Hi, I'd like a small 12 V DC gear motor in our range. The customers build electric locks, curtain drives, feeders and little winches, and they want one bolt-on unit that turns both ways and doesn't drop the load when the power goes off. Catalogue rating: nominal 100:1, 80 rpm unloaded, 1.03 N m (10.5 kg on a 10 mm arm) for 30 seconds in every 2 minutes, drawing no more than 21 W. I want at least 50 rpm under that load. Mechanisms do jam, so the gears have to survive a start against a locked shaft until the host cuts the current. It lives indoors with dust but no water: IP50.

It has to drop into existing machines. They take an 8 mm shaft, 7 over the flat, and four M4 screws on 40 x 28 mm. The shaft sits on the long centreline, 11 mm in from one short pair, in a 20 mm hole in the customer's plate. Some bolt up from the back, so repeat the M4 pattern there. Keep it within 135 x 45 x 45 mm, not counting shaft and leads, with at least 150 mm of free lead. Some customers only have a base plate with two M5 bolts 36 mm apart, so pack a loose mount for them. The whole lot should stay under 550 g.

We're planning 60,000 a year. We make components ourselves, with our own tool room and lines, so tooling is fine where it pays back. Standard bits we buy. Factory cost should land around 6.50 euros including the mount. How you make each piece is up to you.

## Design

**What the load asks of the train**

The rating is 1.03 N m, but the jam sets the strength. I don't know the stall torque until I have a motor, so I start there. A five-slot ferrite motor with 0.0137 N m per ampere and 1.42 ohms cold stalls at 12 / 1.42 = 8.5 A, or 0.116 N m. Through 100:1 at the poor efficiency of a standing start, about 29 % by estimate, that is 3.4 N m at the output. The gear teeth, the worm's shaft and its front bearing are checked at that figure.

One worm stage could give the whole 100:1. In a 45 mm width, with walls and a slim worm beside it, the wheel can be at most about 36 mm across, so 100 teeth means module 0.36. The jam puts 3.4 / 0.018 = 189 N on a tooth, and over a 7 mm face that is 189 / (7 x 0.36 x 0.44) = 170 MPa. Acetal yields near 65. Aluminium bronze, which yields near 250, would carry it, but a hobbed bronze wheel that size takes too much of 6.50 euros.

So the worm does 13:1 and three spur meshes do the rest: 13 x 31/17 x 26/14 x 28/12 = 102.7. The spur part is 7.9:1. At 95 % a mesh, the wheel sees 3.4 / (7.9 x 0.857) = 0.50 N m, or 97 N at its 5.2 mm radius. That gives 97 / (7 x 0.8 x 0.44) = 39 MPa in acetal, and 12 at the rating. To get there I make the wheel's teeth 0.25 thicker than standard and the brass worm's thread thinner.

**Holding with the worm**

The worm has one start and runs at 12.6 mm diameter, so its lead angle is atan(0.8 / 12.6) = 3.6 degrees. It locks from a friction of 0.8 / 12.6 x cos 20 = 0.06. Two starts would need 0.12, which greased brass on acetal won't promise. The price is efficiency: at a running friction of 0.05 the worm passes 54 % and the whole train 46 %.

**Spur gears and their pins**

The hardest-worked spur tooth is on the 14-tooth pinion. Its shaft carries 0.87 N m in a jam, so 0.87 / 0.0042 = 207 N, and 207 / (3.5 x 0.6 x 0.3) = 330 MPa. That calls for hardened steel. Cut gears would do it, but sintering gives gear and pinion in one pressing at this volume, and the pores hold oil. The clusters and the wheel's pinion therefore run straight on hardened 3 mm dowels, with no bushes to buy. The first cluster works its bore hardest: at the rating it carries at most (36 + 63) / cos 20 = 105 N on 3 x 8 mm at 0.041 m/s, which is 0.18 MPa m/s of the 1.8 usual for oil-filled sinter.

The two cluster gears overlap in plan and pass 0.75 apart. Two identical brass spacers set their heights. The meshes step down from the cover to the floor, so each gear drops in from the open side.

The output shaft is C45, induction-hardened, with the last gear pressed on a 9 mm knurl. It runs in two bought bronze bushes, 28 mm between centres. A 103 N load halfway along the free shaft puts 103 x 39.5 / 28 = 145 N on the front one. The gear can add 27 N, so the pressure is 172 / (8 x 6) = 3.6 MPa, where such bronze takes about 14 at this speed.

**Rotor thrust that changes sides**

The worm pushes the rotor one way or the other with direction, up to 97 N. I fix the front 624 bearing both ways: a collar of the front cap is rolled over its outer ring, and the worm's hub clamps its inner ring to the shaft's shoulder. It is allowed 120 N. The rear 623 floats under a wave washer.

A third bearing beyond the worm would stiffen it, but it needs another bore in line inside the box. I leave the worm overhung. In a jam the 4 mm shaft sees roughly 1,120 N mm at the bearing, and 1,120 / 6.28 = 180 MPa. Even doubled at the sharp shoulder, that stays under the 490 or so at which quenched and tempered C45 yields.

**Getting the motor onto the box**

Screws outside a 31 mm motor would land in the box's side walls, so the box would grow from 40 to about 43 mm wide and the cap would need ears. It fits the limit but costs zinc. Instead two M3 screws go in from inside, driven through a window in the free end. One gear pin stands in front of a screw, so that pin slips out; the other two are pressed in and locate the cover. A cast plate on crush ribs closes the window, held in under the cover.

Housing, cover and caps are die-cast zinc. Aluminium would be lighter, but 550 g leaves room, and zinc casts 1.25 mm walls with long die life. Machining is kept to the holes, the seats for bushes, bearings and pins, the caps' spigots and pilot, and the threads. The M4 holes are blind, which keeps dust out.

**Motor details**

The steel tube has a 1.5 mm wall and carries two ferrite arcs against a bored shoulder. The rotor is 52 stamped laminations, 20 mm across, with 0.4 mm of air to the magnets. Two M2.5 tie screws pass between the magnets, only 0.45 mm from the rotor, so their straightness needs a check at assembly. The moulded brush card has lugs that find the magnets' edges and time the brushes for equal speed both ways. Each brush has 2.5 mm to wear.

The leads are soldered to the brass cages, tied down to the card and led out through a rubber grommet. A capacitor lies across the cages.

The loose mount is a stamped L-bracket in 3 mm DC01 with countersunk M4 holes, a 20 mm high window for the output boss and two 5.5 mm slots, 36 apart.

**Building it**

The motor is closed first, then the worm is pressed on with the shaft's end standing on an anvil through the rear cap, so no bearing takes the force. The magnets are magnetised after that. The motor is screwed to the box, the loose pin dropped in, then shims, output shaft, second cluster, worm wheel and first cluster, end plate, grease and cover. For service, the four cover screws open the train and the motor is changed as a unit.

**Check against the brief**

- Ratio and speed: met by calculation, 102.7:1 and 80 rpm unloaded.
- Under load: met by calculation. 12 - 1.73 x 1.7 = 9.1 V leaves 61 rpm of the 50 wanted; at a friction of 0.08 it is still about 56.
- 21 W: missed, and the motor's own draw is to be tested. Once run in it takes 12 x 1.73 = 20.8 W, which leaves only 1 %, too little for the coil of the holding brake below. When cold or new, a friction of 0.08 takes 2.2 A, or 26 W, before the coil, and a steeper worm would load the teeth harder in a jam. Question to the buyer, to be settled before release: is 26 W plus the coil acceptable when cold or new, and 21 W plus the coil after that?
- Duty: to be tested. Losses are about 14 W while running, 3.6 W on average, and the brake's coil adds to both.
- Holding: missed with worn brushes, otherwise to be tested. At rest it locks above 0.06. If it is still sliding at 0.05, the load returns 1.4 N mm to the rotor against about 2 N mm from new brushes, and worn brushes give less: 0.9, at 0.45 of the spring force. Vibration could let it creep. A winch could drop its load on someone, so before release the rotor needs a spring-applied brake that holds more than 1.03 / 102.7 = 0.010 N m without the worm's help, tested with worn brushes by cutting the power while the full load is being lowered. The model that follows has none yet, and it adds cost and length.
- Jam: the teeth hold at stall torque by calculation, 39 MPa against 65 in the acetal and 330 against some 700 in sinter-hardened steel, a grade the model doesn't name yet; to be tested. Four of the five coils then take 8.5² x 1.07 = 77 W and heat by about 18 K a second, so the buyer has to say how soon the host cuts the current. There is no clutch, so a spinning rotor hitting a hard stop adds shock on top. That has to be worked out from the rotor's energy before release; if it overloads the acetal, the train needs a slip clutch.
- Both directions: met by swapping the leads; the brake has to release either way, fed from those same two.
- IP50: to be tested with the brake on; the cover joint is metal to metal, and behind the rear cap's 5 mm hole only the bearing's shield keeps dust out. Before the test that hole needs a plug, or the brake's housing over it, and the joint a bead of sealant.
- Shaft and M4 faces: met at the front, open at the back. The 19 mm output boss fits the 20 mm hole. The motor stands behind the rear mounting plane, so a rear plate must end at the gearbox, and it needs the same 20 mm hole for the boss on that side. Do the existing rear plates have both? The buyer has to tell us; if not, the rear M4 bosses must grow or stand on spacers.
- Size: met without the brake, 120 x 40 x 38.8 mm over the grommet; the brake has 15 mm of length left, and whether one fits there is still to be checked.
- Free lead: met, about 170 mm against 150.
- Base mounting: met by the bracket, which has to be bolted down first, since the gearbox then sits only 7 mm above its foot. A 12 mm screw would bottom in the cover, so four countersunk M4 x 8 are packed with the bracket; they reach 8 - 3 = 5 mm into the 7 mm of thread. The model that follows doesn't list these four yet.
- Mass: met without the brake. Adding up the pieces gives about 465 g with bracket, and its four screws bring that to 469 g; the first ones get weighed. That leaves the brake 550 - 469 = 81 g.
- Cost: not costed. Sintered gears, the acetal wheel, castings with little machining and the narrow box serve it; the brake comes on top and could take it past 6.50 euros, so it has to be priced before release.

design.py (build123d, millimetres) builds the pieces and their assembly, and ends with product, the parts list, where each made piece names the folder of its shop programs. Its other words: bodies: what moves as one, the first standing still; joins: how the copies of a body hold; joints: a tree, each at 0 in the pose drawn; couples: gears, screws, belts and cables; cables: drawn only; order: each copy with the way it comes from, and how far; show: about six seconds of the product at work; stands: false if it is held, hung or bolted down; mounted: what a wall, door or bench holds; set: formed after fitting; beside: lies by the product; in_place: wound, tied or threaded where it sits; yearly: how many are made in a year; spec: the ratings, loads, sizes and flows of such a product; lead: screwed in along its way; drives: what moves each axis; tools: tool points with their payload. Part 1 of 2:

FILE: design.py
"""Worm gear motor, 12 V, 100:1, single shaft, with its L-bracket."""

from functools import cache
from math import acos, atan, atan2, cos, degrees, pi, radians, sin, sqrt, tan

from build123d import *


# ---------------------------------------------------------------- gearbox outside
# Gearbox pieces: X runs from the free end to the motor, Z along the output shaft, 0 on the cover's face.
# A depth is measured down from that face.
BOX_L, BOX_W, BOX_DEPTH, CORNER_R = 58, 40, 27, 3
COVER_T, EDGE_R, BOSS_R = 2, 0.4, 0.3
OUTER_DRAFT, INNER_DRAFT, BOSS_DRAFT = 0.6, 1.2, 2
BOSS_D, BOSS_H, OBLONG_L, OBLONG_ANGLE = 8, 2, 13, 30
OUTPUT_X, OUTPUT_BOSS_D, OUTPUT_BOSS_H = 20, 19, 4.5
MOUNT_X, MOUNT_PITCH_X, MOUNT_PITCH_Y = 9, 40, 28  # the 5840 mounting face, 4 x M4
MOUNT_THREAD, MOUNT_DEPTH = 4, 7
BACK_MOUNT_DEPTH = 5
COVER_SCREW, COVER_SCREW_L, COVER_SCREW_INSET = 2.5, 8, 2.75
WINDOW_W, WINDOW_DEPTH = 28, 21
SHAFT_D, SHAFT_OUT, FLAT_L, FLAT_ACROSS = 8, 15, 14, 7  # 8 mm D-shaft
FLAT_TURN = -75

# ---------------------------------------------------------------- gearbox inside
WALL, END_WALL, FLOOR_T = 1.25, 1.7, 1.3
COVER_RECESS, COVER_RIM_X, COVER_RIM_Y, COVER_RECESS_R = 0.7, 3.7, 2.6, 6
POST, POST_R, ROOT_R = 5.3, 2.4, 0.5
INNER_BOSS_D, PIN_BOSS_D, BUSH_RIM_D = 6.4, 5.6, 15
COVER_BOSS_DEPTH = 7.5
RIB_W, RIB_H, RIB_PLAY, SIDE_RIB_L, END_RIB_L = 1, 1.2, 0.2, 28, 20
LIP_T, GROOVE_W, GROOVE_IN, GROOVE_DRAFT = 1, 1.6, 1.1, 0.6
PLATE_PLAY, PLATE_T, PLATE_RECESS, PLATE_RIM = 0.1, 2.2, 1, 2.6
CRUSH_W, CRUSH_TIP, CRUSH = 0.7, 0.2, 0.08
BUSH_D, BUSH_L, BUSH_PRESS, BUSH_PLAY, BUSH_PROUD = 12, 6, 0.04, 0.05, 0.5
BUSH_LIP, SHAFT_HOLE_D = 1, 8.4
PIN_D, PIN_L, PIN_PRESS, PIN_SLIP, PIN_PLAY = 3, 26, 0.02, 0.03, 0.05
PIN_END_DEPTH, PIN_DRILL, PIN_ROOM, PIN_POINT, PIN_POINT_ANGLE = 28.2, 2.9, 0.5, 0.5, 15
SHIM_T, GAP = 0.5, 0.05  # the output's front shim is picked, in steps of 0.1, for 0.2 of end play
FLOAT = 0.25  # each way, of the gears on their pins between faces left as cast
SPACER_D, SPACER_BORE = 5, 3.2
COLLAR_D, GEAR_SEAT_D, KNURL_PRESS = 10, 9, 0.08
RELIEF_W, RELIEF_DEPTH, SHAFT_SUNK = 1, 0.2, 0.3
LEAD_IN = 0.3
PITCH = {2: 0.4, 2.5: 0.45, 3: 0.5, 4: 0.7}  # ISO metric coarse
CLEAR = {2: 2.4, 2.5: 2.9, 3: 3.4, 4: 4.5}  # ISO 273 medium
DRILL_POINT = 140

# ---------------------------------------------------------------- gear train
# 13 x 31/17 x 26/14 x 28/12 = 102.7, so 8200 rpm at the motor gives 80 at the output.
PRESSURE_ANGLE, BACKLASH = 20, 0.04
WORM_MODULE, WORM_PITCH_D, WORM_X, WORM_THREAD_L, WORM_BACKLASH, WORM_PRESS = 0.8, 12.2, 43.4, 7, 0.05, 0.03
WORM_END_CHAMFER, WORM_HUB_D, WORM_HUB_BORE = 0.5, 6.4, 4.1
WHEEL_TEETH, WHEEL_SHIFT, WHEEL_W, WHEEL_DEPTH = 13, 0.25, 7, 20.75
WHEEL_THICKER = 0.25  # the acetal teeth are thicker than standard by this, and the brass thread thinner
HUB_D, HUB_PRESS, HUB_LEAD_IN, KEY_D, KEY_CIRCLE_D = 6, 0.06, 0.5, 1, 5.7
# module, teeth, profile shift
PINION_A, GEAR_B = (0.5, 17, 0.2), (0.5, 31, -0.2)
PINION_B, GEAR_C = (0.6, 14, 0.3), (0.6, 26, -0.3)
PINION_C, GEAR_OUT = (0.8, 12, 0.3), (0.8, 28, -0.3)
CLUSTER_GEAR_W, PINION_B_W, PINION_C_W, OUTPUT_GEAR_W = 3.5, 4.5, 6.5, 5.5
OUTPUT_HUB_D, OUTPUT_HUB_L = 13, 1.5
GEAR_PASSING = 0.75  # between the faces of the two cluster gears, which overlap

# ---------------------------------------------------------------- motor outside
# Motor pieces: Z runs along the rotor, 0 on the face that is screwed to the gearbox.
MOTOR_D, MOTOR_L, MOTOR_DEPTH = 31, 60, 18
FRONT_CAP_L, REAR_CAP_L, REAR_BOSS_D, REAR_BOSS_H, REAR_HOLE_D = 6, 2.5, 15, 2, 5
DIMPLE_W, DIMPLE_H, DIMPLE_R, DIMPLE_DEEP, DIMPLE_Z, DIMPLE_SPREAD = 4, 1.4, 0.5, 0.5, 49, 36
LEAD_D, LEAD_ANGLE, LEAD_Z, LEAD_NOTCH_W = 1.3, 90, 53.2, 4.5
LEAD_TWIST, LEAD_STRIPPED, LEAD_CORE_D = 27, 4.5, 0.7
# the twisted pair round the motor: angle, radius, height
LEAD_WAY = [(76, 21, 52.4), (50, 20.5, 50), (15, 19.5, 45.9), (-10, 19.5, 43.2), (-46, 19.5, 39.6), (-83, 19.5, 37),
            (-112, 20.5, 34.6), (-138, 21, 31.5), (-165, 19.5, 28), (-200, 22, 24.5), (-240, 24, 21), (-272, 21, 17.8),
            (-305, 19.7, 14.6), (-337, 19.5, 10.8), (-358, 19.5, 8.6)]

# ---------------------------------------------------------------- motor inside
TUBE_WALL, REGISTER_D, REGISTER_L, REGISTER_PLAY, SPIGOT_L = 1.5, 28.4, 2, 0.06, 1.5
STOP_BORE, STOP_L = 27, 0.8
CAP_WALL, CAP_BORE, CAP_BOSS_D = 1.2, 26.4, 6
PILOT_D, PILOT_L, PILOT_PLAY, FRONT_LIP, FRONT_HOLE_D = 15, 2, 0.05, 0.8, 11
MOTOR_SCREW, MOTOR_SCREW_L, MOTOR_SCREW_PITCH = 3, 8, 21
TIE_SCREW, TIE_SCREW_L, TIE_R, TIE_ANGLE, TIE_SUNK, TIE_HEAD_ROOM = 2.5, 50, 11.7, 45, 4.4, 5.4
TIE_POST_D, TIE_POST_Z, TIE_BOSS_D, TIE_THREAD_L = 5, 49.4, 8, 5.7
# The front bearing is fixed both ways and takes all of the worm's thrust: 29 N rated, 97 N at the peak, of 120 N allowed.
FRONT_BEARING_D, FRONT_BEARING_W, FRONT_RING_D, FRONT_SEAT_PLAY = 13, 5, 6.9, 0.01  # 624-2Z, 4 x 13 x 5
FRONT_HUB_D, ROLLED_D, ROLLED_BORE, ROLLED_T, UNROLLED_H = 15.6, 14.4, 11.6, 0.65, 1.3
BEARING_D, BEARING_W, BEARING_RING_D, BEARING_SEAT_PLAY = 10, 4, 5.2, 0.02  # 623-2Z, 3 x 10 x 4, floating at the rear
REAR_LIP, REAR_HUB_D = 0.9, 13
WAVE_D, WAVE_BORE, WAVE_T, WAVES, WAVE_GAP = 9.8, 7.2, 0.1, 3, 0.6  # 1 high when free: 6 N on the bearings
MAGNET_BORE, MAGNET_L, MAGNET_ARC, MAGNET_ANGLE, MAGNET_EDGE, GLUE_LINE = 20.8, 30, 120, -45, 0.2, 0.03
FRONT_JOURNAL_D, ROTOR_COLLAR_D, CORE_KNURL_D, REAR_KNURL_D, REAR_JOURNAL_D = 4, 5, 4.1, 3.1, 3
ROTOR_D, SLOTS, LAMINATION_T, LAMINATIONS, CORE_Z = 20, 5, 0.5, 52, 19.5
TOOTH_W, SLOT_FOOT, SLOT_SHOULDER, SLOT_NECK, SLOT_MOUTH, SLOT_R = 2.8, 3.4, 8, 9.1, 2, 0.4
INSULATOR_T, INSULATOR_D, INSULATOR_HUB_D, INSULATOR_L, INSULATOR_BORE = 0.8, 19.4, 6.8, 4, 5.2
TIMING_KEY_W, TIMING_KEY_H, TIMING_KEY_PLAY = 1.2, 0.8, 0.1
END_TURN_D, END_TURN_H, SLOT_LINING, LINER_END = 16.6, 3.1, 0.2, 8.8
COMMUTATOR_D, RISER_D, RISER_L, COMMUTATOR_HUB_D, COMMUTATOR_HUB_L, BAR_GAP = 8, 9.6, 1.2, 4.6, 0.8, 0.3
TANG_W, BAR_UNDERCUT, COMMUTATOR_BORE = 1.4, 0.7, 3.05
CARD_D, CARD_T, CARD_Z, CARD_HOLE_D = 27.6, 1.2, 50.3, 10.6
CARD_SCREW, CARD_SCREW_L, CARD_SCREW_R, CARD_SCREW_ANGLE, CARD_POST_D = 2, 6, 11, -45, 4.4
CARD_NOTCH_W, CARD_NOTCH_R, CARD_PLAY, CARD_FLAT_R = 6.4, 12.4, 0.3, 13
LUG_R, LUG_T, LUG_W, LUG_H = 12.2, 1.8, 2.6, 3.5
BRUSH_W, BRUSH_H, BRUSH_L, BRUSH_PLAY, BRUSH_EDGE = 2.6, 3.4, 5.5, 0.15, 0.3  # 2.5 of its length may wear away
CAGE_T, CAGE_R, CAGE_MOUTH, CAGE_END, CAGE_WALL_END, CAGE_TAB_W = 0.4, 0.4, 4.5, 13, 12, 1.8
CAGE_LEG_X, CAGE_LEG_W, CAGE_LEG_FOLD, CAGE_SLOT_W = 8.6, 2, 1.3, 1
FORK_NOTCH_Z, FORK_NOTCH_W, FORK_NOTCH_DEEP = 1.8, 0.8, 0.4
BRAID_D, BRAID_X, BRAID_RISE, BRAID_SLOT_W, BRAID_SLOT_END = 0.5, 8.7, 0.7, 0.8, 10.2
SPRING_D, SPRING_WIRE, SPRING_COILS, SPRING_FREE = 2.4, 0.2, 7, 8  # 1 N on a new brush, 0.45 N on a worn one
CAPACITOR_D, CAPACITOR_T, CAPACITOR_R, CAPACITOR_WIRE = 4, 2, 9.5, 0.5
GROMMET_D, GROMMET_LIP = 5.5, 0.8
STRAP_R, STRAP_W, STRAP_T, STRAP_HEAD, STRAP_HEAD_H, STRAP_PLAY = 10.4, 1.8, 0.8, 3.2, 2.6, 0.2
LEAD_BEND_R, LEAD_BEND = 4, 55

# ---------------------------------------------------------------- bracket
BRACKET_W, BRACKET_H, BRACKET_FOOT, BRACKET_T, BRACKET_BEND_R, BRACKET_CORNER_R = 56, 50, 37, 3, 2, 3
BRACKET_AXIS, BRACKET_SINK_D, BRACKET_WINDOW_L, BRACKET_WINDOW_H = 30, 8, 38, 20
NOTCH_D, NOTCH_PITCH_X, NOTCH_PITCH_Y = 3.5, 33, 18
FOOT_SLOT_W, FOOT_SLOT_PITCH, FOOT_SLOT_FROM, FOOT_SLOT_L = 5.5, 36, 11, 20
BRACKET_AT = (74, 34)

# ---------------------------------------------------------------- sizes that follow
UP = (0, 0, 1)
ON_FLOOR = (Align.CENTER, Align.CENTER, Align.MIN)
HANGING = (Align.CENTER, Align.CENTER, Align.MAX)


def centres(pinion, gear):
    return pinion[0] * (pinion[1] + gear[1]) / 2


def tip_d(module, teeth, shift):
    return module * (teeth + 2 + 2 * shift)


def polar(radius, angle):
    return radius * cos(radians(angle)), radius * sin(radians(angle))


def lean(height, draft):
    return height * tan(radians(draft))


WORM_LEAD = pi * WORM_MODULE
WHEEL = (WORM_MODULE, WHEEL_TEETH, WHEEL_SHIFT)
WORM_RUNNING_D = WORM_PITCH_D + 2 * WHEEL_SHIFT * WORM_MODULE
LEAD_SLOPE = degrees(atan(WORM_MODULE / WORM_RUNNING_D))  # 3.6 degrees: the worm locks from a friction of 0.06
WORM_D, WORM_ROOT_D = WORM_PITCH_D + 2 * WORM_MODULE, WORM_PITCH_D - 2.5 * WORM_MODULE
WORM_ROOT_W = WORM_LEAD / 2 + WORM_BACKLASH + WHEEL_THICKER - 2 * lean(1.25 * WORM_MODULE, PRESSURE_ANGLE)
WHEEL_BACKLASH = WORM_BACKLASH - WHEEL_THICKER
WHEEL_LEAD = pi * WORM_MODULE * WHEEL_TEETH / tan(radians(LEAD_SLOPE))
WORM_CENTRES = (WORM_RUNNING_D + WORM_MODULE * WHEEL_TEETH) / 2

AXIS_OUT = (OUTPUT_X, 0)
CLUSTER_Y = centres(PINION_B, GEAR_C) / 2
CLUSTER_X = OUTPUT_X + sqrt(centres(PINION_C, GEAR_OUT) ** 2 - CLUSTER_Y**2)
AXIS_B, AXIS_C = (CLUSTER_X, -CLUSTER_Y), (CLUSTER_X, CLUSTER_Y)
AXIS_A = (CLUSTER_X + sqrt(centres(PINION_A, GEAR_B) ** 2 - (WORM_CENTRES - CLUSTER_Y) ** 2), -WORM_CENTRES)
PIN_AXES = [AXIS_A, AXIS_B, AXIS_C]
MOUNTS = [(MOUNT_X + i * MOUNT_PITCH_X, side * MOUNT_PITCH_Y / 2) for i, side in ((0, -1), (0, 1), (1, 1), (1, -1))]
OBLONG = (tuple(Vector(MOUNTS[3]) + polar(OBLONG_L - BOSS_D, 90 + OBLONG_ANGLE))[:2], MOUNTS[3])
INNER_OBLONG = (AXIS_A, MOUNTS[3])
CORNER_Y = BOX_W / 2 - COVER_SCREW_INSET
CORNERS = [(COVER_SCREW_INSET, -CORNER_Y), (COVER_SCREW_INSET, CORNER_Y),
           (BOX_L - COVER_SCREW_INSET, CORNER_Y), (BOX_L - COVER_SCREW_INSET, -CORNER_Y)]
COVER_THREAD_L = COVER_SCREW_L - COVER_T + 1
FLOOR_DEPTH = BOX_DEPTH - FLOOR_T
FRONT_BUSH_DEPTH = BUSH_LIP - OUTPUT_BOSS_H + BUSH_L  # the bushes' thrust faces
BACK_BUSH_DEPTH = BOX_DEPTH + OUTPUT_BOSS_H - BUSH_LIP - BUSH_L
BUSH_SEAT_L = BUSH_L - BUSH_PROUD
GEAR_B_DEPTH = COVER_BOSS_DEPTH + SHIM_T + FLOAT
GEAR_C_DEPTH = GEAR_B_DEPTH + CLUSTER_GEAR_W + GEAR_PASSING
OUTPUT_GEAR_L = OUTPUT_GEAR_W + OUTPUT_HUB_L
OUTPUT_GEAR_DEPTH = BACK_BUSH_DEPTH - SHIM_T - 2 * GAP - OUTPUT_GEAR_L
PINION_A_W = WHEEL_DEPTH - WHEEL_W - GEAR_B_DEPTH
CLUSTER_B_END = GEAR_B_DEPTH + CLUSTER_GEAR_W + PINION_B_W
CLUSTER_C_END = GEAR_C_DEPTH + CLUSTER_GEAR_W + PINION_C_W
SPACER_L = GEAR_C_DEPTH - FLOAT - COVER_BOSS_DEPTH
FLOOR_BOSS_DEPTH = WHEEL_DEPTH + FLOAT + SHIM_T
PIN_BOSS_DEPTHS = [FLOOR_BOSS_DEPTH, CLUSTER_B_END + FLOAT + SPACER_L, CLUSTER_C_END + FLOAT]
# pin A stands before one of the motor's screws, so it lifts out; B and C are pressed home, 5.4 deep at least, and dowel the cover
PIN_SEATS = [PIN_D + PIN_SLIP, PIN_D - PIN_PRESS, PIN_D - PIN_PRESS]
# the output shaft's steps, from its back end
SHAFT_END_DEPTH = BOX_DEPTH + OUTPUT_BOSS_H - SHAFT_SUNK
SEAT_FROM = SHAFT_END_DEPTH - OUTPUT_GEAR_DEPTH - OUTPUT_GEAR_L
COLLAR_FROM = SEAT_FROM + OUTPUT_GEAR_L
COLLAR_TO = SHAFT_END_DEPTH - FRONT_BUSH_DEPTH - SHIM_T - 2 * GAP
SHAFT_L = SHAFT_END_DEPTH + OUTPUT_BOSS_H + SHAFT_OUT

TUBE_L, TUBE_BORE = MOTOR_L - FRONT_CAP_L - REAR_CAP_L, MOTOR_D - 2 * TUBE_WALL
TUBE_END, STOP_Z = MOTOR_L - REAR_CAP_L, DIMPLE_Z - DIMPLE_H / 2
SPIGOT_D, SEAT_D = REGISTER_D - REGISTER_PLAY, BEARING_D + BEARING_SEAT_PLAY
FRONT_SEAT_D, FRONT_BEARING_Z = FRONT_BEARING_D + FRONT_SEAT_PLAY, FRONT_LIP - PILOT_L
FRONT_HUB_END = FRONT_BEARING_Z + FRONT_BEARING_W
REAR_SEAT_Z = MOTOR_L + REAR_BOSS_H - REAR_LIP
REAR_BEARING_Z = REAR_SEAT_Z - WAVE_GAP - BEARING_W
CORE_L = LAMINATIONS * LAMINATION_T
COMMUTATOR_Z = CORE_Z + CORE_L + INSULATOR_L
COMMUTATOR_TURN = -MAGNET_ANGLE - 180 / SLOTS  # a gap lies under a brush as its coil faces a magnet: equal speed both ways
ROTOR_SHAFT_Z = WORM_X - BOX_L
WORM_L = FRONT_BEARING_Z - ROTOR_SHAFT_Z
# the rotor shaft's steps from the worm's end: each diameter and where it ends
ROTOR_STEPS = [(d, z - ROTOR_SHAFT_Z) for d, z in (
    (FRONT_JOURNAL_D, FRONT_HUB_END), (ROTOR_COLLAR_D, CORE_Z), (CORE_KNURL_D, COMMUTATOR_Z),
    (REAR_KNURL_D, REAR_BEARING_Z - COMMUTATOR_HUB_L), (REAR_JOURNAL_D, REAR_SEAT_Z))]
LINER_L = CORE_L + 2 * INSULATOR_T
CARD_TOP = CARD_Z + CARD_T
SADDLE_W, SADDLE_H = 2 * LEAD_D + 3 * GAP, LEAD_Z - LEAD_D / 2 - CARD_TOP
CAGE_INSIDE, CAGE_ROOF = BRUSH_W + BRUSH_PLAY, BRUSH_H + BRUSH_PLAY
SPRING_L = CAGE_END - COMMUTATOR_D / 2 - BRUSH_L
TIES = [polar(TIE_R, TIE_ANGLE + turn) for turn in (0, 180)]
CARD_SCREWS = [polar(CARD_SCREW_R, CARD_SCREW_ANGLE + turn) for turn in (0, 180)]
MOTOR_SCREWS = [(side * MOTOR_SCREW_PITCH / 2, 0) for side in (-1, 1)]
DIMPLES = [MAGNET_ANGLE + turn + side * DIMPLE_SPREAD / 2 for turn in (0, 180) for side in (-1, 1)]


# ---------------------------------------------------------------- shared features
def turned(outline):
    """A solid of revolution about Z from (radius, z) corners."""
    with BuildPart() as solid:
        with BuildSketch(Plane.XZ):
            with BuildLine():
                Polyline(*outline, close=True)
            make_face()
        revolve(axis=Axis.Z)
    return solid.part


def ring(outside, bore, length, edge=0):
    """A plain ring standing on z = 0, its edges broken by edge."""
    with BuildPart() as solid:
        with BuildSketch():
            Circle(outside / 2)
            Circle(bore / 2, mode=Mode.SUBTRACT)
        extrude(amount=length)
        if edge:
            chamfer(solid.edges().filter_by(GeomType.CIRCLE), edge)
    return solid.part


def stepped_hole(d, depth, drill, drilled):
    """A blind hole down from z = 0: lead-in, d to depth, then the drill's own size and point."""
    point = drill / 2 / tan(radians(DRILL_POINT / 2))
    return turned([(0, 0), (d / 2 + LEAD_IN, 0), (d / 2, -LEAD_IN), (d / 2, -depth), (drill / 2, -depth),
                   (drill / 2, -drilled), (0, -drilled - point)])


def drilled_depth(thread, depth):
    return round(depth + 1.6 * PITCH[thread], 1)


def tapped_hole(thread, depth):
    return stepped_hole(thread, depth, thread - PITCH[thread], drilled_depth(thread, depth))


def pin_hole(d, depth):
    return stepped_hole(d, depth, PIN_DRILL, depth + PIN_ROOM)


def pin_seat(d, depth):
    """A reamed hole down from z = 0, with a flat floor for the pin's end to stop on."""
    return turned([(0, 0), (d / 2 + LEAD_IN, 0), (d / 2, -LEAD_IN), (d / 2, PIN_ROOM - depth),
                   (PIN_DRILL / 2, PIN_ROOM - depth), (PIN_DRILL / 2, -depth), (0, -depth)])


def seat(d, deep, hole, lip):
    """The seat of a bush or bearing down from z = 0, and the hole through the lip behind it."""
    return turned([(0, 0), (d / 2 + LEAD_IN, 0), (d / 2, -LEAD_IN), (d / 2, -deep), (hole / 2, -deep), (hole / 2, -deep - lip), (0, -deep - lip)])


def facing_up(spots, z):
    return [Location((*spot, z)) for spot in spots]


def facing_down(spots, z):
    return [Location((*spot, z), (180, 0, 0)) for spot in spots]


def bosses(d, rounds, foot, top, oblongs=()):
    """Drafted bosses from height foot to top, d across at the top: round ones on spots, oblong ones between two spots."""
    height = abs(top - foot)
    root = d + 2 * lean(height, BOSS_DRAFT)
    with BuildPart() as solid:
        with BuildSketch(Plane.XY.offset(min(foot, top))) as plan:
            for centre in rounds:
                with Locations(centre):
                    Circle(root / 2)
            for ends in oblongs:
                SlotArc(Edge.make_line(*ends), root)
        for face in plan.sketch.faces():
            start = face.moved(Location((0, 0, foot - min(foot, top))))
            extrude(start if top > foot else -start, amount=height, taper=BOSS_DRAFT)
    return solid.part


def edges_at(part, z):
    return part.edges().filter_by(lambda e: abs(e.bounding_box().min.Z - z) + abs(e.bounding_box().max.Z - z) < 1e-3)


def boss_roots(part, z):
    """The edges where bosses stand free on the large face at height z."""
    face = part.faces().filter_by(Plane.XY).filter_by(lambda f: abs(f.center().Z - z) < 1e-3).sort_by(SortBy.AREA)[-1]
    return [edge for wire in face.inner_wires() for edge in wire.edges()]


def gear_outline(module, teeth, shift, backlash=BACKLASH):
    """Involute teeth with rounded roots, the first tooth on +X."""
    def involute(angle):
        return tan(angle) - angle

    pitch_r, pressure = module * teeth / 2, radians(PRESSURE_ANGLE)
    base_r, tip_r = pitch_r * cos(pressure), tip_d(module, teeth, shift) / 2
    root_r, foot_r = pitch_r - module * (1.25 - shift), pitch_r - module * (1 - shift)
    half = (module * (pi / 2 + 2 * shift * tan(pressure)) - backlash) / (2 * pitch_r) + involute(pressure)
    start_r = max(base_r, foot_r)
    radii = [start_r + (tip_r - start_r) * (k / 5) ** 1.5 for k in range(6)]
    flank = [(r, degrees(half - involute(acos(base_r / r)))) for r in radii]
    step, foot = 360 / teeth, flank[0][1]
    with BuildLine(mode=Mode.PRIVATE) as tooth:
        for side in (-1, 1):
            Spline(*[polar(r, side * angle) for r, angle in flank])
            if foot_r < start_r:
                Line(polar(foot_r, side * foot), polar(start_r, side * foot))
        ThreePointArc(*[polar(tip_r, side * flank[-1][1]) for side in (-1, 0, 1)])
        ThreePointArc(polar(foot_r, foot), polar(root_r, step / 2), polar(foot_r, step - foot))
    return Face(Wire([edge.rotate(Axis.Z, k * step) for k in range(teeth) for edge in tooth.edges()]))


def bore_with_lead_ins(d, length, edge=LEAD_IN):
    return turned([(0, 0), (d / 2 + edge, 0), (d / 2, edge), (d / 2, length - edge), (d / 2 + edge, length), (0, length)])


# ---------------------------------------------------------------- gearbox
def window_half_width(depth):
    return WINDOW_W / 2 - lean(depth - COVER_T, GROOVE_DRAFT)


@cache
def housing_body():
    """The housing without its holes."""
    half_mouth, half_back = BOX_W / 2, BOX_W / 2 - lean(BOX_DEPTH - COVER_T, OUTER_DRAFT)
    room_y, post_y = BOX_W / 2 - WALL, BOX_W / 2 - POST
    with BuildPart() as housing:
        with BuildSketch(Plane.YZ):
            Polygon((-half_mouth, -COVER_T), (-half_back, -BOX_DEPTH), (half_back, -BOX_DEPTH), (half_mouth, -COVER_T), align=None)
        extrude(amount=BOX_L)
        fillet(housing.edges().filter_by(lambda e: e.bounding_box().size.Z > 1), CORNER_R)
        # mounting, pin and output bosses on the back
        add(bosses(BOSS_D, MOUNTS[:3] + [AXIS_B, AXIS_C], -BOX_DEPTH, -BOX_DEPTH - BOSS_H, [OBLONG]))
        add(bosses(OUTPUT_BOSS_D, [AXIS_OUT], -BOX_DEPTH, -BOX_DEPTH - OUTPUT_BOSS_H))
        for depth in (BOX_DEPTH, BOX_DEPTH + BOSS_H, BOX_DEPTH + OUTPUT_BOSS_H):
            fillet(edges_at(housing, -depth), BOSS_R)
        # gear room between four screw posts
        with BuildSketch(Plane.XY.offset(-COVER_T), mode=Mode.PRIVATE) as room:
            side = [(END_WALL, WINDOW_W / 2), (POST, WINDOW_W / 2), (POST, room_y), (BOX_L - POST, room_y),
                    (BOX_L - POST, post_y), (BOX_L - END_WALL, post_y)]
            Polygon(*[(x, -y) for x, y in side], *reversed(side), align=None)
            post_corners = room.vertices().filter_by(lambda v: POST - 0.1 < v.X < BOX_L - POST + 0.1 and abs(v.Y) < room_y - 0.1)
            room_corners = [v for v in room.vertices() if v not in post_corners]
            fillet(room_corners, 1)
            fillet(room.vertices().filter_by(lambda v: any((Vector(v) - Vector(c)).length < 0.01 for c in post_corners)), POST_R)
        extrude(-room.sketch.face(), amount=FLOOR_DEPTH - COVER_T, taper=INNER_DRAFT, mode=Mode.SUBTRACT)
        fillet(edges_at(housing, -FLOOR_DEPTH), ROOT_R)
        # bosses on the floor
        add(bosses(INNER_BOSS_D, MOUNTS[:3], -FLOOR_DEPTH - ROOT_R, -FLOOR_BOSS_DEPTH, [INNER_OBLONG]))
        for axis, depth in zip(PIN_AXES[1:], PIN_BOSS_DEPTHS[1:]):
            add(bosses(PIN_BOSS_D, [axis], -FLOOR_DEPTH, -depth))
        add(bosses(BUSH_RIM_D, [AXIS_OUT], -FLOOR_DEPTH, -BACK_BUSH_DEPTH - BUSH_PROUD))
        fillet(boss_roots(housing, -FLOOR_DEPTH), BOSS_R)
        # the driver's window in the free end, with grooves for its plate
        top, bottom = window_half_width(COVER_T), window_half_width(WINDOW_DEPTH)
        with BuildSketch(Plane.YZ):
            Polygon((-top, -COVER_T), (-bottom, -WINDOW_DEPTH), (bottom, -WINDOW_DEPTH), (top, -COVER_T), align=None)
        extrude(amount=POST - POST_R, mode=Mode.SUBTRACT)
        with BuildSketch(Plane.XY.offset(-COVER_T), mode=Mode.PRIVATE) as groove:
            with Locations((LIP_T + GROOVE_W / 2, 0)):
                Rectangle(GROOVE_W, WINDOW_W + 2 * GROOVE_IN)
        extrude(-groove.sketch.face(), amount=WINDOW_DEPTH - COVER_T, taper=GROOVE_DRAFT, mode=Mode.SUBTRACT)
    return housing.part


MOTOR_FACE = Plane((BOX_L, 0, -MOTOR_DEPTH), x_dir=(0, -1, 0), z_dir=(1, 0, 0))


def make_housing():
    with BuildPart() as housing:
        add(housing_body())
        with Locations(*facing_up(CORNERS, -COVER_T)):
            add(tapped_hole(COVER_SCREW, COVER_THREAD_L), mode=Mode.SUBTRACT)
        with Locations(*facing_down(MOUNTS, -BOX_DEPTH - BOSS_H)):
            add(tapped_hole(MOUNT_THREAD, BACK_MOUNT_DEPTH), mode=Mode.SUBTRACT)
        with Locations((*AXIS_OUT, -BACK_BUSH_DEPTH - BUSH_PROUD)):
            add(seat(BUSH_D, BUSH_SEAT_L, SHAFT_HOLE_D, BUSH_LIP), mode=Mode.SUBTRACT)
        for axis, depth, d in zip(PIN_AXES, PIN_BOSS_DEPTHS, PIN_SEATS):
            with Locations((*axis, -depth)):
                add(pin_seat(d, PIN_END_DEPTH - depth), mode=Mode.SUBTRACT)
        # the motor's pilot and screws
        with Locations(MOTOR_FACE):
            CounterSinkHole(PILOT_D / 2, PILOT_D / 2 + LEAD_IN, POST - POST_R, counter_sink_angle=90)
            with Locations(*MOTOR_SCREWS):
                Hole(CLEAR[MOTOR_SCREW] / 2, POST - POST_R)
    return housing.part


@cache
def cover_body():
    """The cover without its holes."""
    with BuildPart() as cover:
        with BuildSketch():
            with Locations((BOX_L / 2, 0)):
                RectangleRounded(BOX_L, BOX_W, CORNER_R)
        extrude(amount=-COVER_T)
        fillet(edges_at(cover, 0), EDGE_R)
        add(bosses(BOSS_D, MOUNTS[:3] + [AXIS_B, AXIS_C], 0, BOSS_H, [OBLONG]))
        add(bosses(OUTPUT_BOSS_D, [AXIS_OUT], 0, OUTPUT_BOSS_H))
        fillet(boss_roots(cover, 0), BOSS_R)
        fillet(edges_at(cover, BOSS_H) + edges_at(cover, OUTPUT_BOSS_H), BOSS_R)
        # recess, bosses and locating ribs on the inside
        with BuildSketch(Plane.XY.offset(-COVER_T)):
            with Locations((BOX_L / 2, 0)):
                RectangleRounded(BOX_L - 2 * COVER_RIM_X, BOX_W - 2 * COVER_RIM_Y, COVER_RECESS_R)
        extrude(amount=COVER_RECESS, taper=30, mode=Mode.SUBTRACT)
        ceiling = COVER_RECESS - COVER_T
        add(bosses(INNER_BOSS_D, MOUNTS[:3], ceiling, -COVER_BOSS_DEPTH, [INNER_OBLONG]))
        add(bosses(PIN_BOSS_D, [AXIS_B, AXIS_C], ceiling, -COVER_BOSS_DEPTH))
        add(bosses(BUSH_RIM_D, [AXIS_OUT], ceiling, BUSH_PROUD - FRONT_BUSH_DEPTH))
        fillet(boss_roots(cover, ceiling), BOSS_R)
        rib_y = BOX_W / 2 - WALL - RIB_PLAY - RIB_W / 2
        with BuildSketch(Plane.XY.offset(-COVER_T)):
            with Locations((BOX_L / 2, -rib_y), (BOX_L / 2, rib_y)):
                Rectangle(SIDE_RIB_L, RIB_W)
            with Locations((PLATE_T + RIB_PLAY + RIB_W / 2, 0), (BOX_L - END_WALL - RIB_PLAY - RIB_W / 2, 0)):
                Rectangle(RIB_W, END_RIB_L)
        extrude(amount=-RIB_H)
        chamfer(edges_at(cover, -COVER_T - RIB_H), LEAD_IN)
    return cover.part


COVER_PIN_L = COVER_BOSS_DEPTH - (PIN_END_DEPTH - PIN_L) + PIN_ROOM


def make_cover():
    with BuildPart() as cover:
        add(cover_body())
        with Locations(*facing_up(CORNERS, 0)):
            Hole(CLEAR[COVER_SCREW] / 2, COVER_T)
        with Locations(*facing_up(MOUNTS, BOSS_H)):
            add(tapped_hole(MOUNT_THREAD, MOUNT_DEPTH), mode=Mode.SUBTRACT)
        with Locations(*facing_down([AXIS_OUT], BUSH_PROUD - FRONT_BUSH_DEPTH)):
            add(seat(BUSH_D, BUSH_SEAT_L, SHAFT_HOLE_D, BUSH_LIP), mode=Mode.SUBTRACT)
        with Locations(*facing_down(PIN_AXES, -COVER_BOSS_DEPTH)):
            add(pin_hole(PIN_D + PIN_SLIP, COVER_PIN_L), mode=Mode.SUBTRACT)
    return cover.part


PLATE_H = WINDOW_DEPTH - COVER_T - PLATE_PLAY


def make_end_plate():
    """Z = 0 is its outer face, and Y runs up from the window's sill. Crush ribs press its tongues against the housing's lips."""
    ends = [(0, WINDOW_DEPTH), (PLATE_H, WINDOW_DEPTH - PLATE_H)]  # height on the plate, depth in the box
    with BuildPart() as plate:
        for y, depth in ends:
            face, lip = window_half_width(depth) - PLATE_PLAY, LIP_T + lean(depth - COVER_T, GROOVE_DRAFT)
            side = [(face, 0), (face, lip), (face + GROOVE_IN, lip), (face + GROOVE_IN, PLATE_T)]
            with BuildSketch(Plane.XZ.offset(-y)):
                Polygon(*side, *[(-x, z) for x, z in reversed(side)], align=None)
        loft()
        for side in (-1, 1):
            for y, depth in ends:
                crest = LIP_T + GROOVE_W - lean(depth - COVER_T, GROOVE_DRAFT) + CRUSH
                x = side * (window_half_width(depth) + GROOVE_IN / 2)
                with BuildSketch(Plane.XZ.offset(-y)):
                    Polygon((x - CRUSH_W / 2, PLATE_T), (x + CRUSH_W / 2, PLATE_T), (x + CRUSH_TIP / 2, crest), (x - CRUSH_TIP / 2, crest), align=None)
            loft()
        with BuildSketch(Plane.XY.offset(PLATE_T)):
            with Locations((0, PLATE_H / 2)):
                RectangleRounded(WINDOW_W - 2 * PLATE_RIM, PLATE_H - 2 * PLATE_RIM, 2)
        extrude(amount=-PLATE_RECESS, taper=15, mode=Mode.SUBTRACT)
    return plate.part


def make_bush():
    """Oil-filled sleeve bearing, 8 x 12 x 6"""
    return ring(BUSH_D + BUSH_PRESS, SHAFT_D + BUSH_PLAY, BUSH_L, LEAD_IN)


def make_output_shaft():
    journal, knurl, collar = SHAFT_D / 2, GEAR_SEAT_D / 2, COLLAR_D / 2
    with BuildPart() as shaft:
        add(turned([
            (0, 0), (journal - LEAD_IN, 0), (journal, LEAD_IN), (journal, SEAT_FROM),
            (knurl - LEAD_IN, SEAT_FROM), (knurl, SEAT_FROM + LEAD_IN), (knurl, COLLAR_FROM),
            (collar, COLLAR_FROM), (collar, COLLAR_TO), (journal, COLLAR_TO),
            (journal, SHAFT_L - LEAD_IN), (journal - LEAD_IN, SHAFT_L), (0, SHAFT_L)]))
        # reliefs for the grinding wheel and the knurl
        for d, z in ((SHAFT_D, SEAT_FROM - RELIEF_W), (GEAR_SEAT_D, COLLAR_FROM - RELIEF_W), (SHAFT_D, COLLAR_TO)):
            with Locations((0, 0, z)):
                add(ring(COLLAR_D + 1, d - 2 * RELIEF_DEPTH, RELIEF_W), mode=Mode.SUBTRACT)
        with Locations((FLAT_ACROSS - journal, 0, SHAFT_L)):
            Box(journal, SHAFT_D, FLAT_L, align=(Align.MIN, Align.CENTER, Align.MAX), mode=Mode.SUBTRACT)
    return shaft.part


def make_output_gear():
    """Pressed onto the shaft's knurl"""
    with BuildPart() as gear:
        Cylinder(OUTPUT_HUB_D / 2, OUTPUT_HUB_L, align=ON_FLOOR)
        extrude(Pos(Z=OUTPUT_HUB_L) * gear_outline(*GEAR_OUT), amount=OUTPUT_GEAR_W, dir=UP)
        add(bore_with_lead_ins(GEAR_SEAT_D - KNURL_PRESS, OUTPUT_GEAR_L), mode=Mode.SUBTRACT)
    return gear.part


def cluster(pinion, pinion_w, gear):
    with BuildPart() as gears:
        extrude(gear_outline(*pinion), amount=pinion_w, dir=UP)
        extrude(Pos(Z=pinion_w) * gear_outline(*gear), amount=CLUSTER_GEAR_W, dir=UP)
        add(bore_with_lead_ins(PIN_D + PIN_PLAY, pinion_w + CLUSTER_GEAR_W), mode=Mode.SUBTRACT)
    return gears.part


def make_first_cluster():
    """Gear and pinion on pin B"""
    return cluster(PINION_B, PINION_B_W, GEAR_B)


def make_second_cluster():
    """Gear and pinion on pin C"""
    return cluster(PINION_C, PINION_C_W, GEAR_C)


def hub_outline(less=0):
    """The wheel pinion's hub with a round key under each of the wheel's teeth, every diameter smaller by less."""
    with BuildSketch(mode=Mode.PRIVATE) as hub:
        Circle((HUB_D - less) / 2)
        with PolarLocations(KEY_CIRCLE_D / 2, WHEEL_TEETH):
            Circle((KEY_D - less) / 2)
    return hub.sketch.face()


def wheel_bore():
    with BuildPart(mode=Mode.PRIVATE) as bore:
        extrude(hub_outline(HUB_PRESS), amount=WHEEL_W, dir=UP)
        add(bore_with_lead_ins(HUB_D - HUB_PRESS, WHEEL_W, HUB_LEAD_IN))
    return bore.part


def make_wheel_pinion():
    """Turns on pin A and carries the worm wheel on its keyed hub"""
    with BuildPart() as pinion:
        extrude(hub_outline(), amount=WHEEL_W, dir=UP)
        extrude(Pos(Z=WHEEL_W) * gear_outline(*PINION_A), amount=PINION_A_W, dir=UP)
        add(bore_with_lead_ins(PIN_D + PIN_PLAY, WHEEL_W + PINION_A_W), mode=Mode.SUBTRACT)
    return pinion.part


WHEEL_TWIST = 360 * WHEEL_W / WHEEL_LEAD


def make_worm_wheel():
    """Right-handed helical teeth at the worm's lead angle"""
    with BuildPart() as wheel:
        teeth = gear_outline(*WHEEL, backlash=WHEEL_BACKLASH)
        add(Solid.extrude_linear_with_rotation(teeth, (0, 0, 0), (0, 0, WHEEL_W), WHEEL_TWIST))
        add(wheel_bore(), mode=Mode.SUBTRACT)
    return wheel.part


def make_worm():
    """One right-handed start; pressed on until its hub clamps the front bearing's inner ring"""
    root, tip, over = WORM_ROOT_D / 2, WORM_D / 2, WORM_D / 2 + 0.2
    mouth = WORM_ROOT_W / 2 + lean(over - root, PRESSURE_ANGLE)
    with BuildPart(mode=Mode.PRIVATE) as turn:
        with BuildSketch(Plane.XZ):
            Polygon((root, -WORM_ROOT_W / 2), (over, -mouth), (over, mouth), (root, WORM_ROOT_W / 2), align=None)
        sweep(path=Edge.make_helix(WORM_LEAD, WORM_LEAD, WORM_PITCH_D / 2), is_frenet=True)
    with BuildPart() as worm:
        add(turned([(0, 0), (tip - WORM_END_CHAMFER, 0), (tip, WORM_END_CHAMFER), (tip, WORM_THREAD_L - WORM_END_CHAMFER),
                    (tip - WORM_END_CHAMFER, WORM_THREAD_L), (0, WORM_THREAD_L)]))
        for k in range(-1, round(WORM_THREAD_L / WORM_LEAD) + 1):
            with Locations((0, 0, k * WORM_LEAD)):
                add(turn.part, mode=Mode.SUBTRACT)
        Cylinder(WORM_HUB_D / 2, WORM_L, align=ON_FLOOR)
        add(bore_with_lead_ins(FRONT_JOURNAL_D - WORM_PRESS, WORM_L), mode=Mode.SUBTRACT)
        with Locations((0, 0, WORM_L)):  # the hub slips on, and leads the shaft into the press fit
            Hole(WORM_HUB_BORE / 2, WORM_L - WORM_THREAD_L)
    return worm.part


def make_spacer():
    """Sets a cluster's height on its pin"""
    return ring(SPACER_D, SPACER_BORE, SPACER_L)


# ---------------------------------------------------------------- motor
def on_tube(angle, z):
    """A place on the motor's outside, with Z pointing outward."""
    return Plane((*polar(MOTOR_D / 2, angle), z), x_dir=(*polar(1, angle + 90), 0), z_dir=(*polar(1, angle), 0)).location


def make_motor_tube():
    with BuildPart() as tube:
        Cylinder(MOTOR_D / 2, TUBE_L, align=ON_FLOOR)
        Hole(TUBE_BORE / 2)
        register = turned([(0, 0), (REGISTER_D / 2 + LEAD_IN, 0), (REGISTER_D / 2, -LEAD_IN), (REGISTER_D / 2, -REGISTER_L), (0, -REGISTER_L)])
        with Locations(*facing_up([(0, 0)], TUBE_L), *facing_down([(0, 0)], 0)):
            add(register, mode=Mode.SUBTRACT)
        with BuildSketch(Plane(on_tube(LEAD_ANGLE, LEAD_Z - FRONT_CAP_L))):  # the leads' notch, open to the rear end
            SlotArc(Edge.make_line((0, 0), (0, TUBE_END - LEAD_Z)), LEAD_NOTCH_W)
        extrude(amount=-2 * TUBE_WALL, mode=Mode.SUBTRACT)
        with Locations((0, 0, STOP_Z - FRONT_CAP_L)):
            add(ring(TUBE_BORE, STOP_BORE, STOP_L))
        for angle in DIMPLES:
            with BuildSketch(Plane(on_tube(angle, DIMPLE_Z - FRONT_CAP_L))):
                RectangleRounded(DIMPLE_W, DIMPLE_H, DIMPLE_R)
            extrude(amount=-DIMPLE_DEEP, mode=Mode.SUBTRACT)
    return tube.part


def posts(spots, d, foot, top):
    """Drafted posts inside a motor cap, run out into its wall and trimmed to pass into the tube."""
    with BuildPart() as solid:
        add(bosses(d, [], foot, top, [(at, Vector(at).normalized() * TUBE_BORE / 2) for at in spots]))
        with Locations((0, 0, min(foot, top))):
            wide, narrow = TUBE_BORE / 2 - 0.1, TUBE_BORE / 2 - 0.1 - lean(abs(top - foot), OUTER_DRAFT)
            Cone(*((wide, narrow) if top > foot else (narrow, wide)), abs(top - foot), align=ON_FLOOR, mode=Mode.INTERSECT)
    return solid.part


FRONT_SPIGOT_END = FRONT_CAP_L + SPIGOT_L


@cache
def front_cap_body():
    """The front cap without its holes."""
    rim, spigot, pilot = MOTOR_D / 2, SPIGOT_D / 2, (PILOT_D - PILOT_PLAY) / 2
    face = rim - lean(FRONT_CAP_L, INNER_DRAFT)
    with BuildPart() as cap:
        add(turned([
            (0, -PILOT_L), (pilot - LEAD_IN, -PILOT_L), (pilot, LEAD_IN - PILOT_L), (pilot, 0), (face - LEAD_IN, 0), (face, LEAD_IN),
            (rim, FRONT_CAP_L), (spigot, FRONT_CAP_L), (spigot, FRONT_SPIGOT_END - LEAD_IN), (spigot - LEAD_IN, FRONT_SPIGOT_END),
            (CAP_BORE / 2, FRONT_SPIGOT_END), (CAP_BORE / 2 - lean(FRONT_SPIGOT_END - CAP_WALL, BOSS_DRAFT), CAP_WALL + ROOT_R),
            (CAP_BORE / 2 - lean(FRONT_SPIGOT_END - CAP_WALL, BOSS_DRAFT) - ROOT_R, CAP_WALL),
            (FRONT_HUB_D / 2 + ROOT_R, CAP_WALL), (FRONT_HUB_D / 2 + 0.1, CAP_WALL + ROOT_R), (FRONT_HUB_D / 2, FRONT_HUB_END), (0, FRONT_HUB_END)]))
        add(posts(MOTOR_SCREWS, CAP_BOSS_D, CAP_WALL, FRONT_CAP_L))
        add(posts(TIES, TIE_BOSS_D, CAP_WALL, FRONT_CAP_L))
    return cap.part


def make_front_cap(rolled=True):
    with BuildPart() as cap:
        add(front_cap_body())
        # a collar round the bearing's seat is rolled over the outer ring
        with Locations((0, 0, FRONT_HUB_END)):
            Cylinder(ROLLED_D / 2, UNROLLED_H, align=ON_FLOOR)
        with Locations((0, 0, FRONT_HUB_END + UNROLLED_H)):
            add(seat(FRONT_SEAT_D, FRONT_BEARING_W + UNROLLED_H, FRONT_HOLE_D, FRONT_LIP), mode=Mode.SUBTRACT)
        if rolled:
            with Locations((0, 0, FRONT_HUB_END)):
                Cylinder(ROLLED_D / 2, UNROLLED_H, align=ON_FLOOR, mode=Mode.SUBTRACT)
                add(ring(ROLLED_D, ROLLED_BORE, ROLLED_T))
        with Locations(*facing_down(MOTOR_SCREWS, 0)):
            CounterSinkHole(MOTOR_SCREW / 2, MOTOR_SCREW / 2 + LEAD_IN, FRONT_CAP_L, counter_sink_angle=90)
        with Locations(*facing_down(TIES, 0)):
            CounterBoreHole(CLEAR[TIE_SCREW] / 2, TIE_HEAD_ROOM / 2, TIE_SUNK, FRONT_SPIGOT_END)
    return cap.part


REAR_SPIGOT_END, REAR_FLOOR = TUBE_END - SPIGOT_L, MOTOR_L - CAP_WALL
CARD_THREAD_L = CARD_SCREW_L - CARD_T + 0.7


@cache
def rear_cap_body():
    """The rear cap without its holes."""
    rim, spigot, boss, end = MOTOR_D / 2, SPIGOT_D / 2, REAR_BOSS_D / 2, MOTOR_L + REAR_BOSS_H
    with BuildPart() as cap:
        add(turned([
            (0, REAR_BEARING_Z), (REAR_HUB_D / 2 - 0.1, REAR_BEARING_Z), (REAR_HUB_D / 2, REAR_FLOOR - ROOT_R), (REAR_HUB_D / 2 + ROOT_R, REAR_FLOOR),
            (CAP_BORE / 2 - 0.1 - ROOT_R, REAR_FLOOR), (CAP_BORE / 2 - 0.1, REAR_FLOOR - ROOT_R), (CAP_BORE / 2, REAR_SPIGOT_END),
            (spigot - LEAD_IN, REAR_SPIGOT_END), (spigot, REAR_SPIGOT_END + LEAD_IN), (spigot, TUBE_END), (rim, TUBE_END),
            (rim, MOTOR_L), (boss, MOTOR_L), (boss, end), (0, end)]))
        fillet(edges_at(cap, MOTOR_L) + edges_at(cap, end), BOSS_R)
        add(posts(TIES, TIE_POST_D, REAR_FLOOR, TIE_POST_Z))
        add(posts(CARD_SCREWS, CARD_POST_D, REAR_FLOOR, CARD_TOP))
    return cap.part


def make_rear_cap():
    with BuildPart() as cap:
        add(rear_cap_body())
        with Locations(*facing_down([(0, 0)], REAR_BEARING_Z)):
            add(seat(SEAT_D, BEARING_W + WAVE_GAP, REAR_HOLE_D, REAR_LIP), mode=Mode.SUBTRACT)
        with Locations(*facing_down(TIES, TIE_POST_Z)):
            add(tapped_hole(TIE_SCREW, TIE_THREAD_L), mode=Mode.SUBTRACT)
        with Locations(*facing_down(CARD_SCREWS, CARD_TOP)):
            add(tapped_hole(CARD_SCREW, CARD_THREAD_L), mode=Mode.SUBTRACT)
    return cap.part


def make_magnet():
    """Ferrite arc"""
    with BuildPart() as magnet:
        with BuildSketch(Plane.XZ.rotated((0, 0, -MAGNET_ARC / 2))) as section:
            with Locations((MAGNET_BORE / 2, 0)):
                Rectangle((TUBE_BORE - MAGNET_BORE) / 2 - GLUE_LINE, MAGNET_L, align=Align.MIN)
            chamfer(section.vertices(), MAGNET_EDGE)
        revolve(axis=Axis.Z, revolution_arc=MAGNET_ARC)
    return magnet.part


def make_rotor_shaft():
    """Bearing, laminations and commutator each stop on a shoulder; knurled under the last two"""
    with BuildPart() as shaft:
        start = 0
        for d, end in ROTOR_STEPS:
            with Locations((0, 0, start)):
                Cylinder(d / 2, end - start, align=ON_FLOOR)
            start = end
        chamfer(edges_at(shaft, 0) + edges_at(shaft, end), LEAD_IN)
    return shaft.part


def slot_corners():
    """One winding slot about +X: its corners from the mouth round to the mouth."""
    flank = [Vector(along, -TOOTH_W / 2).rotate(Axis.Z, 180 / SLOTS) for along in (SLOT_FOOT, SLOT_SHOULDER)]
    half = [(p.X, p.Y) for p in flank] + [(SLOT_NECK, SLOT_MOUTH / 2), (ROTOR_D / 2 + 0.3, SLOT_MOUTH / 2)]
    return half[::-1] + [(x, -y) for x, y in half]


def slot(inset=0):
    """That slot with its corners rounded, drawn in by inset."""
    with BuildSketch(mode=Mode.PRIVATE) as outline:
        Polygon(*slot_corners(), align=None)
        fillet(outline.vertices().filter_by(lambda v: v.X < ROTOR_D / 2), SLOT_R)
        if inset:
            offset(amount=-inset)
    return outline.sketch

def star(outside):
    """The rotor's toothed section."""
    cutter = slot()
    with BuildSketch() as section:
        Circle(outside / 2)
        with PolarLocations(0, SLOTS):
            add(cutter, mode=Mode.SUBTRACT)
    return section.sketch


def make_lamination():
    """Insulated electrical steel"""
    with BuildPart() as lamination:
        extrude(star(ROTOR_D), amount=LAMINATION_T)
        Hole((CORE_KNURL_D - KNURL_PRESS) / 2)
    return lamination.part


def make_slot_liner():
    """Polyester film between the wire and the iron; it runs on through both end insulators and clocks them"""
    iron, wire = slot(), slot(SLOT_LINING)
    with BuildPart() as liner:
        with BuildSketch():
            add(iron)
            add(wire, mode=Mode.SUBTRACT)
            Rectangle(2 * LINER_END, ROTOR_D, mode=Mode.INTERSECT)
        extrude(amount=LINER_L, dir=UP)
    return liner.part


def timing_key(play=0):
    """The key that sets the commutator's angle to the slots, on +X from z = 0."""
    with BuildPart(mode=Mode.PRIVATE) as key:
        add(ring(INSULATOR_HUB_D + play, INSULATOR_BORE - play, TIMING_KEY_H + play))
        Box(INSULATOR_HUB_D, TIMING_KEY_W + play, INSULATOR_L, align=(Align.MIN, Align.CENTER, Align.MIN), mode=Mode.INTERSECT)
    return key.part


def make_end_insulator():
    """Keeps the wire off the core's edges and off the shaft; the rear one keys the commutator"""
    with BuildPart() as insulator:
        extrude(star(INSULATOR_D), amount=INSULATOR_T)
        Cone(INSULATOR_HUB_D / 2 + lean(INSULATOR_L, 1), INSULATOR_HUB_D / 2, INSULATOR_L, align=ON_FLOOR)
        with Locations(*facing_down([(0, 0)], 0)):
            CounterSinkHole(INSULATOR_BORE / 2, INSULATOR_BORE / 2 + LEAD_IN / 2, counter_sink_angle=90)
        with Locations(Location((0, 0, INSULATOR_L), (0, 0, COMMUTATOR_TURN))):
            add(timing_key())
    return insulator.part


def make_winding():
    """Five lap coils of 45 turns over two teeth each, varnished; drawn as one body"""
    inner, outer, lined = INSULATOR_HUB_D / 2 + lean(INSULATOR_L, 1), END_TURN_D / 2, slot(SLOT_LINING)
    with BuildPart(mode=Mode.PRIVATE) as end_turns:
        add(ring(2 * outer, 2 * inner, INSULATOR_L - INSULATOR_T))
        fillet(end_turns.edges().filter_by(GeomType.CIRCLE).group_by(Axis.Z)[-1].sort_by(SortBy.RADIUS)[-1], END_TURN_H - ROOT_R)
    with BuildPart() as winding:
        with BuildSketch(Plane.XY.offset(-INSULATOR_T)):
            with PolarLocations(0, SLOTS):
                add(lined)
            Circle(outer - SLOT_LINING, mode=Mode.INTERSECT)
        extrude(amount=LINER_L, dir=UP)
        with Locations(*facing_up([(0, 0)], CORE_L + INSULATOR_T), *facing_down([(0, 0)], -INSULATOR_T)):
            add(end_turns.part)
    return winding.part


def make_commutator():
    """Five copper bars with tangs on a phenolic hub, which has a notch for timing; drawn as one body"""
    length = REAR_BEARING_Z - COMMUTATOR_Z
    with BuildPart() as commutator:
        Cylinder(COMMUTATOR_D / 2, length - COMMUTATOR_HUB_L, align=ON_FLOOR)
        chamfer(edges_at(commutator, length - COMMUTATOR_HUB_L), LEAD_IN)
        with PolarLocations(0, SLOTS):
            Box(RISER_D / 2, TANG_W, RISER_L, align=(Align.MIN, Align.CENTER, Align.MIN))
        with PolarLocations(COMMUTATOR_D / 2, SLOTS, 180 / SLOTS):
            Box(2 * BAR_UNDERCUT, BAR_GAP, length, align=ON_FLOOR, mode=Mode.SUBTRACT)
        Cylinder(COMMUTATOR_HUB_D / 2, length, align=ON_FLOOR)
        Hole(COMMUTATOR_BORE / 2)
        add(timing_key(TIMING_KEY_PLAY), mode=Mode.SUBTRACT)
    return commutator.part


def make_brush_card():
    """Carries both brush cages"""
    with BuildPart() as card:
        with BuildSketch() as plan:
            Circle(CARD_D / 2)
            Circle(CARD_HOLE_D / 2, mode=Mode.SUBTRACT)
            with Locations((0, -CARD_FLAT_R)):  # a flat for the gate keeps its vestige off the tube's bore
                Rectangle(CARD_D, CARD_D, align=(Align.CENTER, Align.MAX), mode=Mode.SUBTRACT)
            with Locations(*CARD_SCREWS):
                Circle(CLEAR[CARD_SCREW] / 2, mode=Mode.SUBTRACT)
            with PolarLocations(TIE_R + 2, 2, TIE_ANGLE):
                SlotCenterToCenter(4, TIE_POST_D + CARD_PLAY, mode=Mode.SUBTRACT)
            with PolarLocations(CARD_NOTCH_R + 2, 1, LEAD_ANGLE):
                RectangleRounded(4, CARD_NOTCH_W, ROOT_R, mode=Mode.SUBTRACT)
            with GridLocations(2 * CAGE_LEG_X, CAGE_INSIDE + 2 * CAGE_T - CAGE_SLOT_W, 2, 2):
                Rectangle(CAGE_LEG_W + 0.1, CAGE_SLOT_W, mode=Mode.SUBTRACT)
            with Locations(*[(side * (SADDLE_W + STRAP_T + STRAP_PLAY) / 2, STRAP_R) for side in (-1, 1)]):
                Rectangle(STRAP_T + STRAP_PLAY, STRAP_W + STRAP_PLAY, mode=Mode.SUBTRACT)
        extrude(plan.sketch, amount=CARD_T)
        with Locations((0, STRAP_R, CARD_T)):  # the leads are tied down on this saddle
            Box(SADDLE_W, STRAP_W + STRAP_PLAY, SADDLE_H, align=ON_FLOOR)
        # two lugs reach between the magnets and time the brushes to them
        for side in (-1, 1):
            with BuildSketch(Plane.XY.rotated((0, 0, TIE_ANGLE + side * (90 - MAGNET_ARC / 2))), mode=Mode.PRIVATE) as lug:
                with Locations((LUG_R, -side * (CARD_PLAY + LUG_W / 2))):
                    RectangleRounded(LUG_T, LUG_W, ROOT_R)
            extrude(-lug.sketch.face(), amount=LUG_H, taper=INNER_DRAFT)
        chamfer(edges_at(card, -LUG_H), LEAD_IN)
    return card.part


def make_brush_cage(folded=True):
    """A brass channel along X on the card (z = 0), with a spring seat and two legs"""
    inside, outside, roof = CAGE_INSIDE / 2, CAGE_INSIDE / 2 + CAGE_T, CAGE_ROOF
    with BuildPart() as cage:
        with BuildSketch(Plane.YZ.offset(CAGE_MOUTH)) as channel:
            Rectangle(2 * outside, roof + CAGE_T, align=(Align.CENTER, Align.MIN))
            fillet(channel.vertices().group_by(Axis.Y)[-1], CAGE_R + CAGE_T)
            Rectangle(2 * inside, roof, align=(Align.CENTER, Align.MIN), mode=Mode.SUBTRACT)
            fillet(channel.vertices().filter_by(lambda v: abs(v.Y - roof) < 1e-3 and abs(abs(v.X) - inside) < 1e-3), CAGE_R)
        extrude(amount=CAGE_WALL_END - CAGE_MOUTH)
        # the spring's seat
        with BuildSketch(Plane.XZ) as tab:
            Polygon((CAGE_WALL_END, roof), (CAGE_END, roof), (CAGE_END, CAGE_R), (CAGE_END + CAGE_T, CAGE_R),
                    (CAGE_END + CAGE_T, roof + CAGE_T), (CAGE_WALL_END, roof + CAGE_T), align=None)
            fillet(tab.vertices().group_by(Axis.Y)[-1].sort_by(Axis.X)[-1], CAGE_R + CAGE_T)
            fillet(tab.vertices().filter_by(lambda v: abs(v.Y - roof) < 1e-3 and abs(v.X - CAGE_END) < 1e-3), CAGE_R)
        extrude(amount=CAGE_TAB_W / 2, both=True)
        # legs through the card, folded outward under it
        with BuildSketch(Plane.YZ.offset(CAGE_LEG_X)):
            for side in (-1, 1):
                with Locations((side * (inside + CAGE_T / 2), 0)):
                    Rectangle(CAGE_T, CARD_T + (CAGE_T if folded else CAGE_LEG_FOLD), align=(Align.CENTER, Align.MAX))
                if folded:
                    with Locations((side * (inside + CAGE_LEG_FOLD / 2), -CARD_T - CAGE_T / 2)):
                        Rectangle(CAGE_LEG_FOLD, CAGE_T)
        extrude(amount=CAGE_LEG_W / 2, both=True)
        # the braid's slot is open to the mouth: the brush slides in with its braid on, and follows its wear
        with BuildSketch(Plane.XY.offset(roof)):
            with Locations((CAGE_MOUTH, 0)):
                SlotOverall(2 * (BRAID_SLOT_END - CAGE_MOUTH), BRAID_SLOT_W)
        extrude(amount=CAGE_T, mode=Mode.SUBTRACT)
        # notches for the wire fork that holds both brushes back until the commutator is in
        with Locations((CAGE_MOUTH, 0, FORK_NOTCH_Z)):
            Box(2 * FORK_NOTCH_DEEP, 2 * outside, FORK_NOTCH_W, mode=Mode.SUBTRACT)
    return cage.part


def make_brush():
    """Copper-graphite, bedded to the commutator and narrower than a bar"""
    with BuildPart() as brush:
        with BuildSketch(Plane.YZ.offset(COMMUTATOR_D / 2 + BRUSH_L)) as section:
            Rectangle(BRUSH_W, BRUSH_H)
            chamfer(section.vertices(), BRUSH_EDGE)
        extrude(amount=-BRUSH_L - 1)
        Cylinder(COMMUTATOR_D / 2, BRUSH_H, mode=Mode.SUBTRACT)
    return brush.part


def make_brush_spring():
    """Between the brush and the cage's seat"""
    return ring(SPRING_D, SPRING_D - 2 * SPRING_WIRE, SPRING_L)
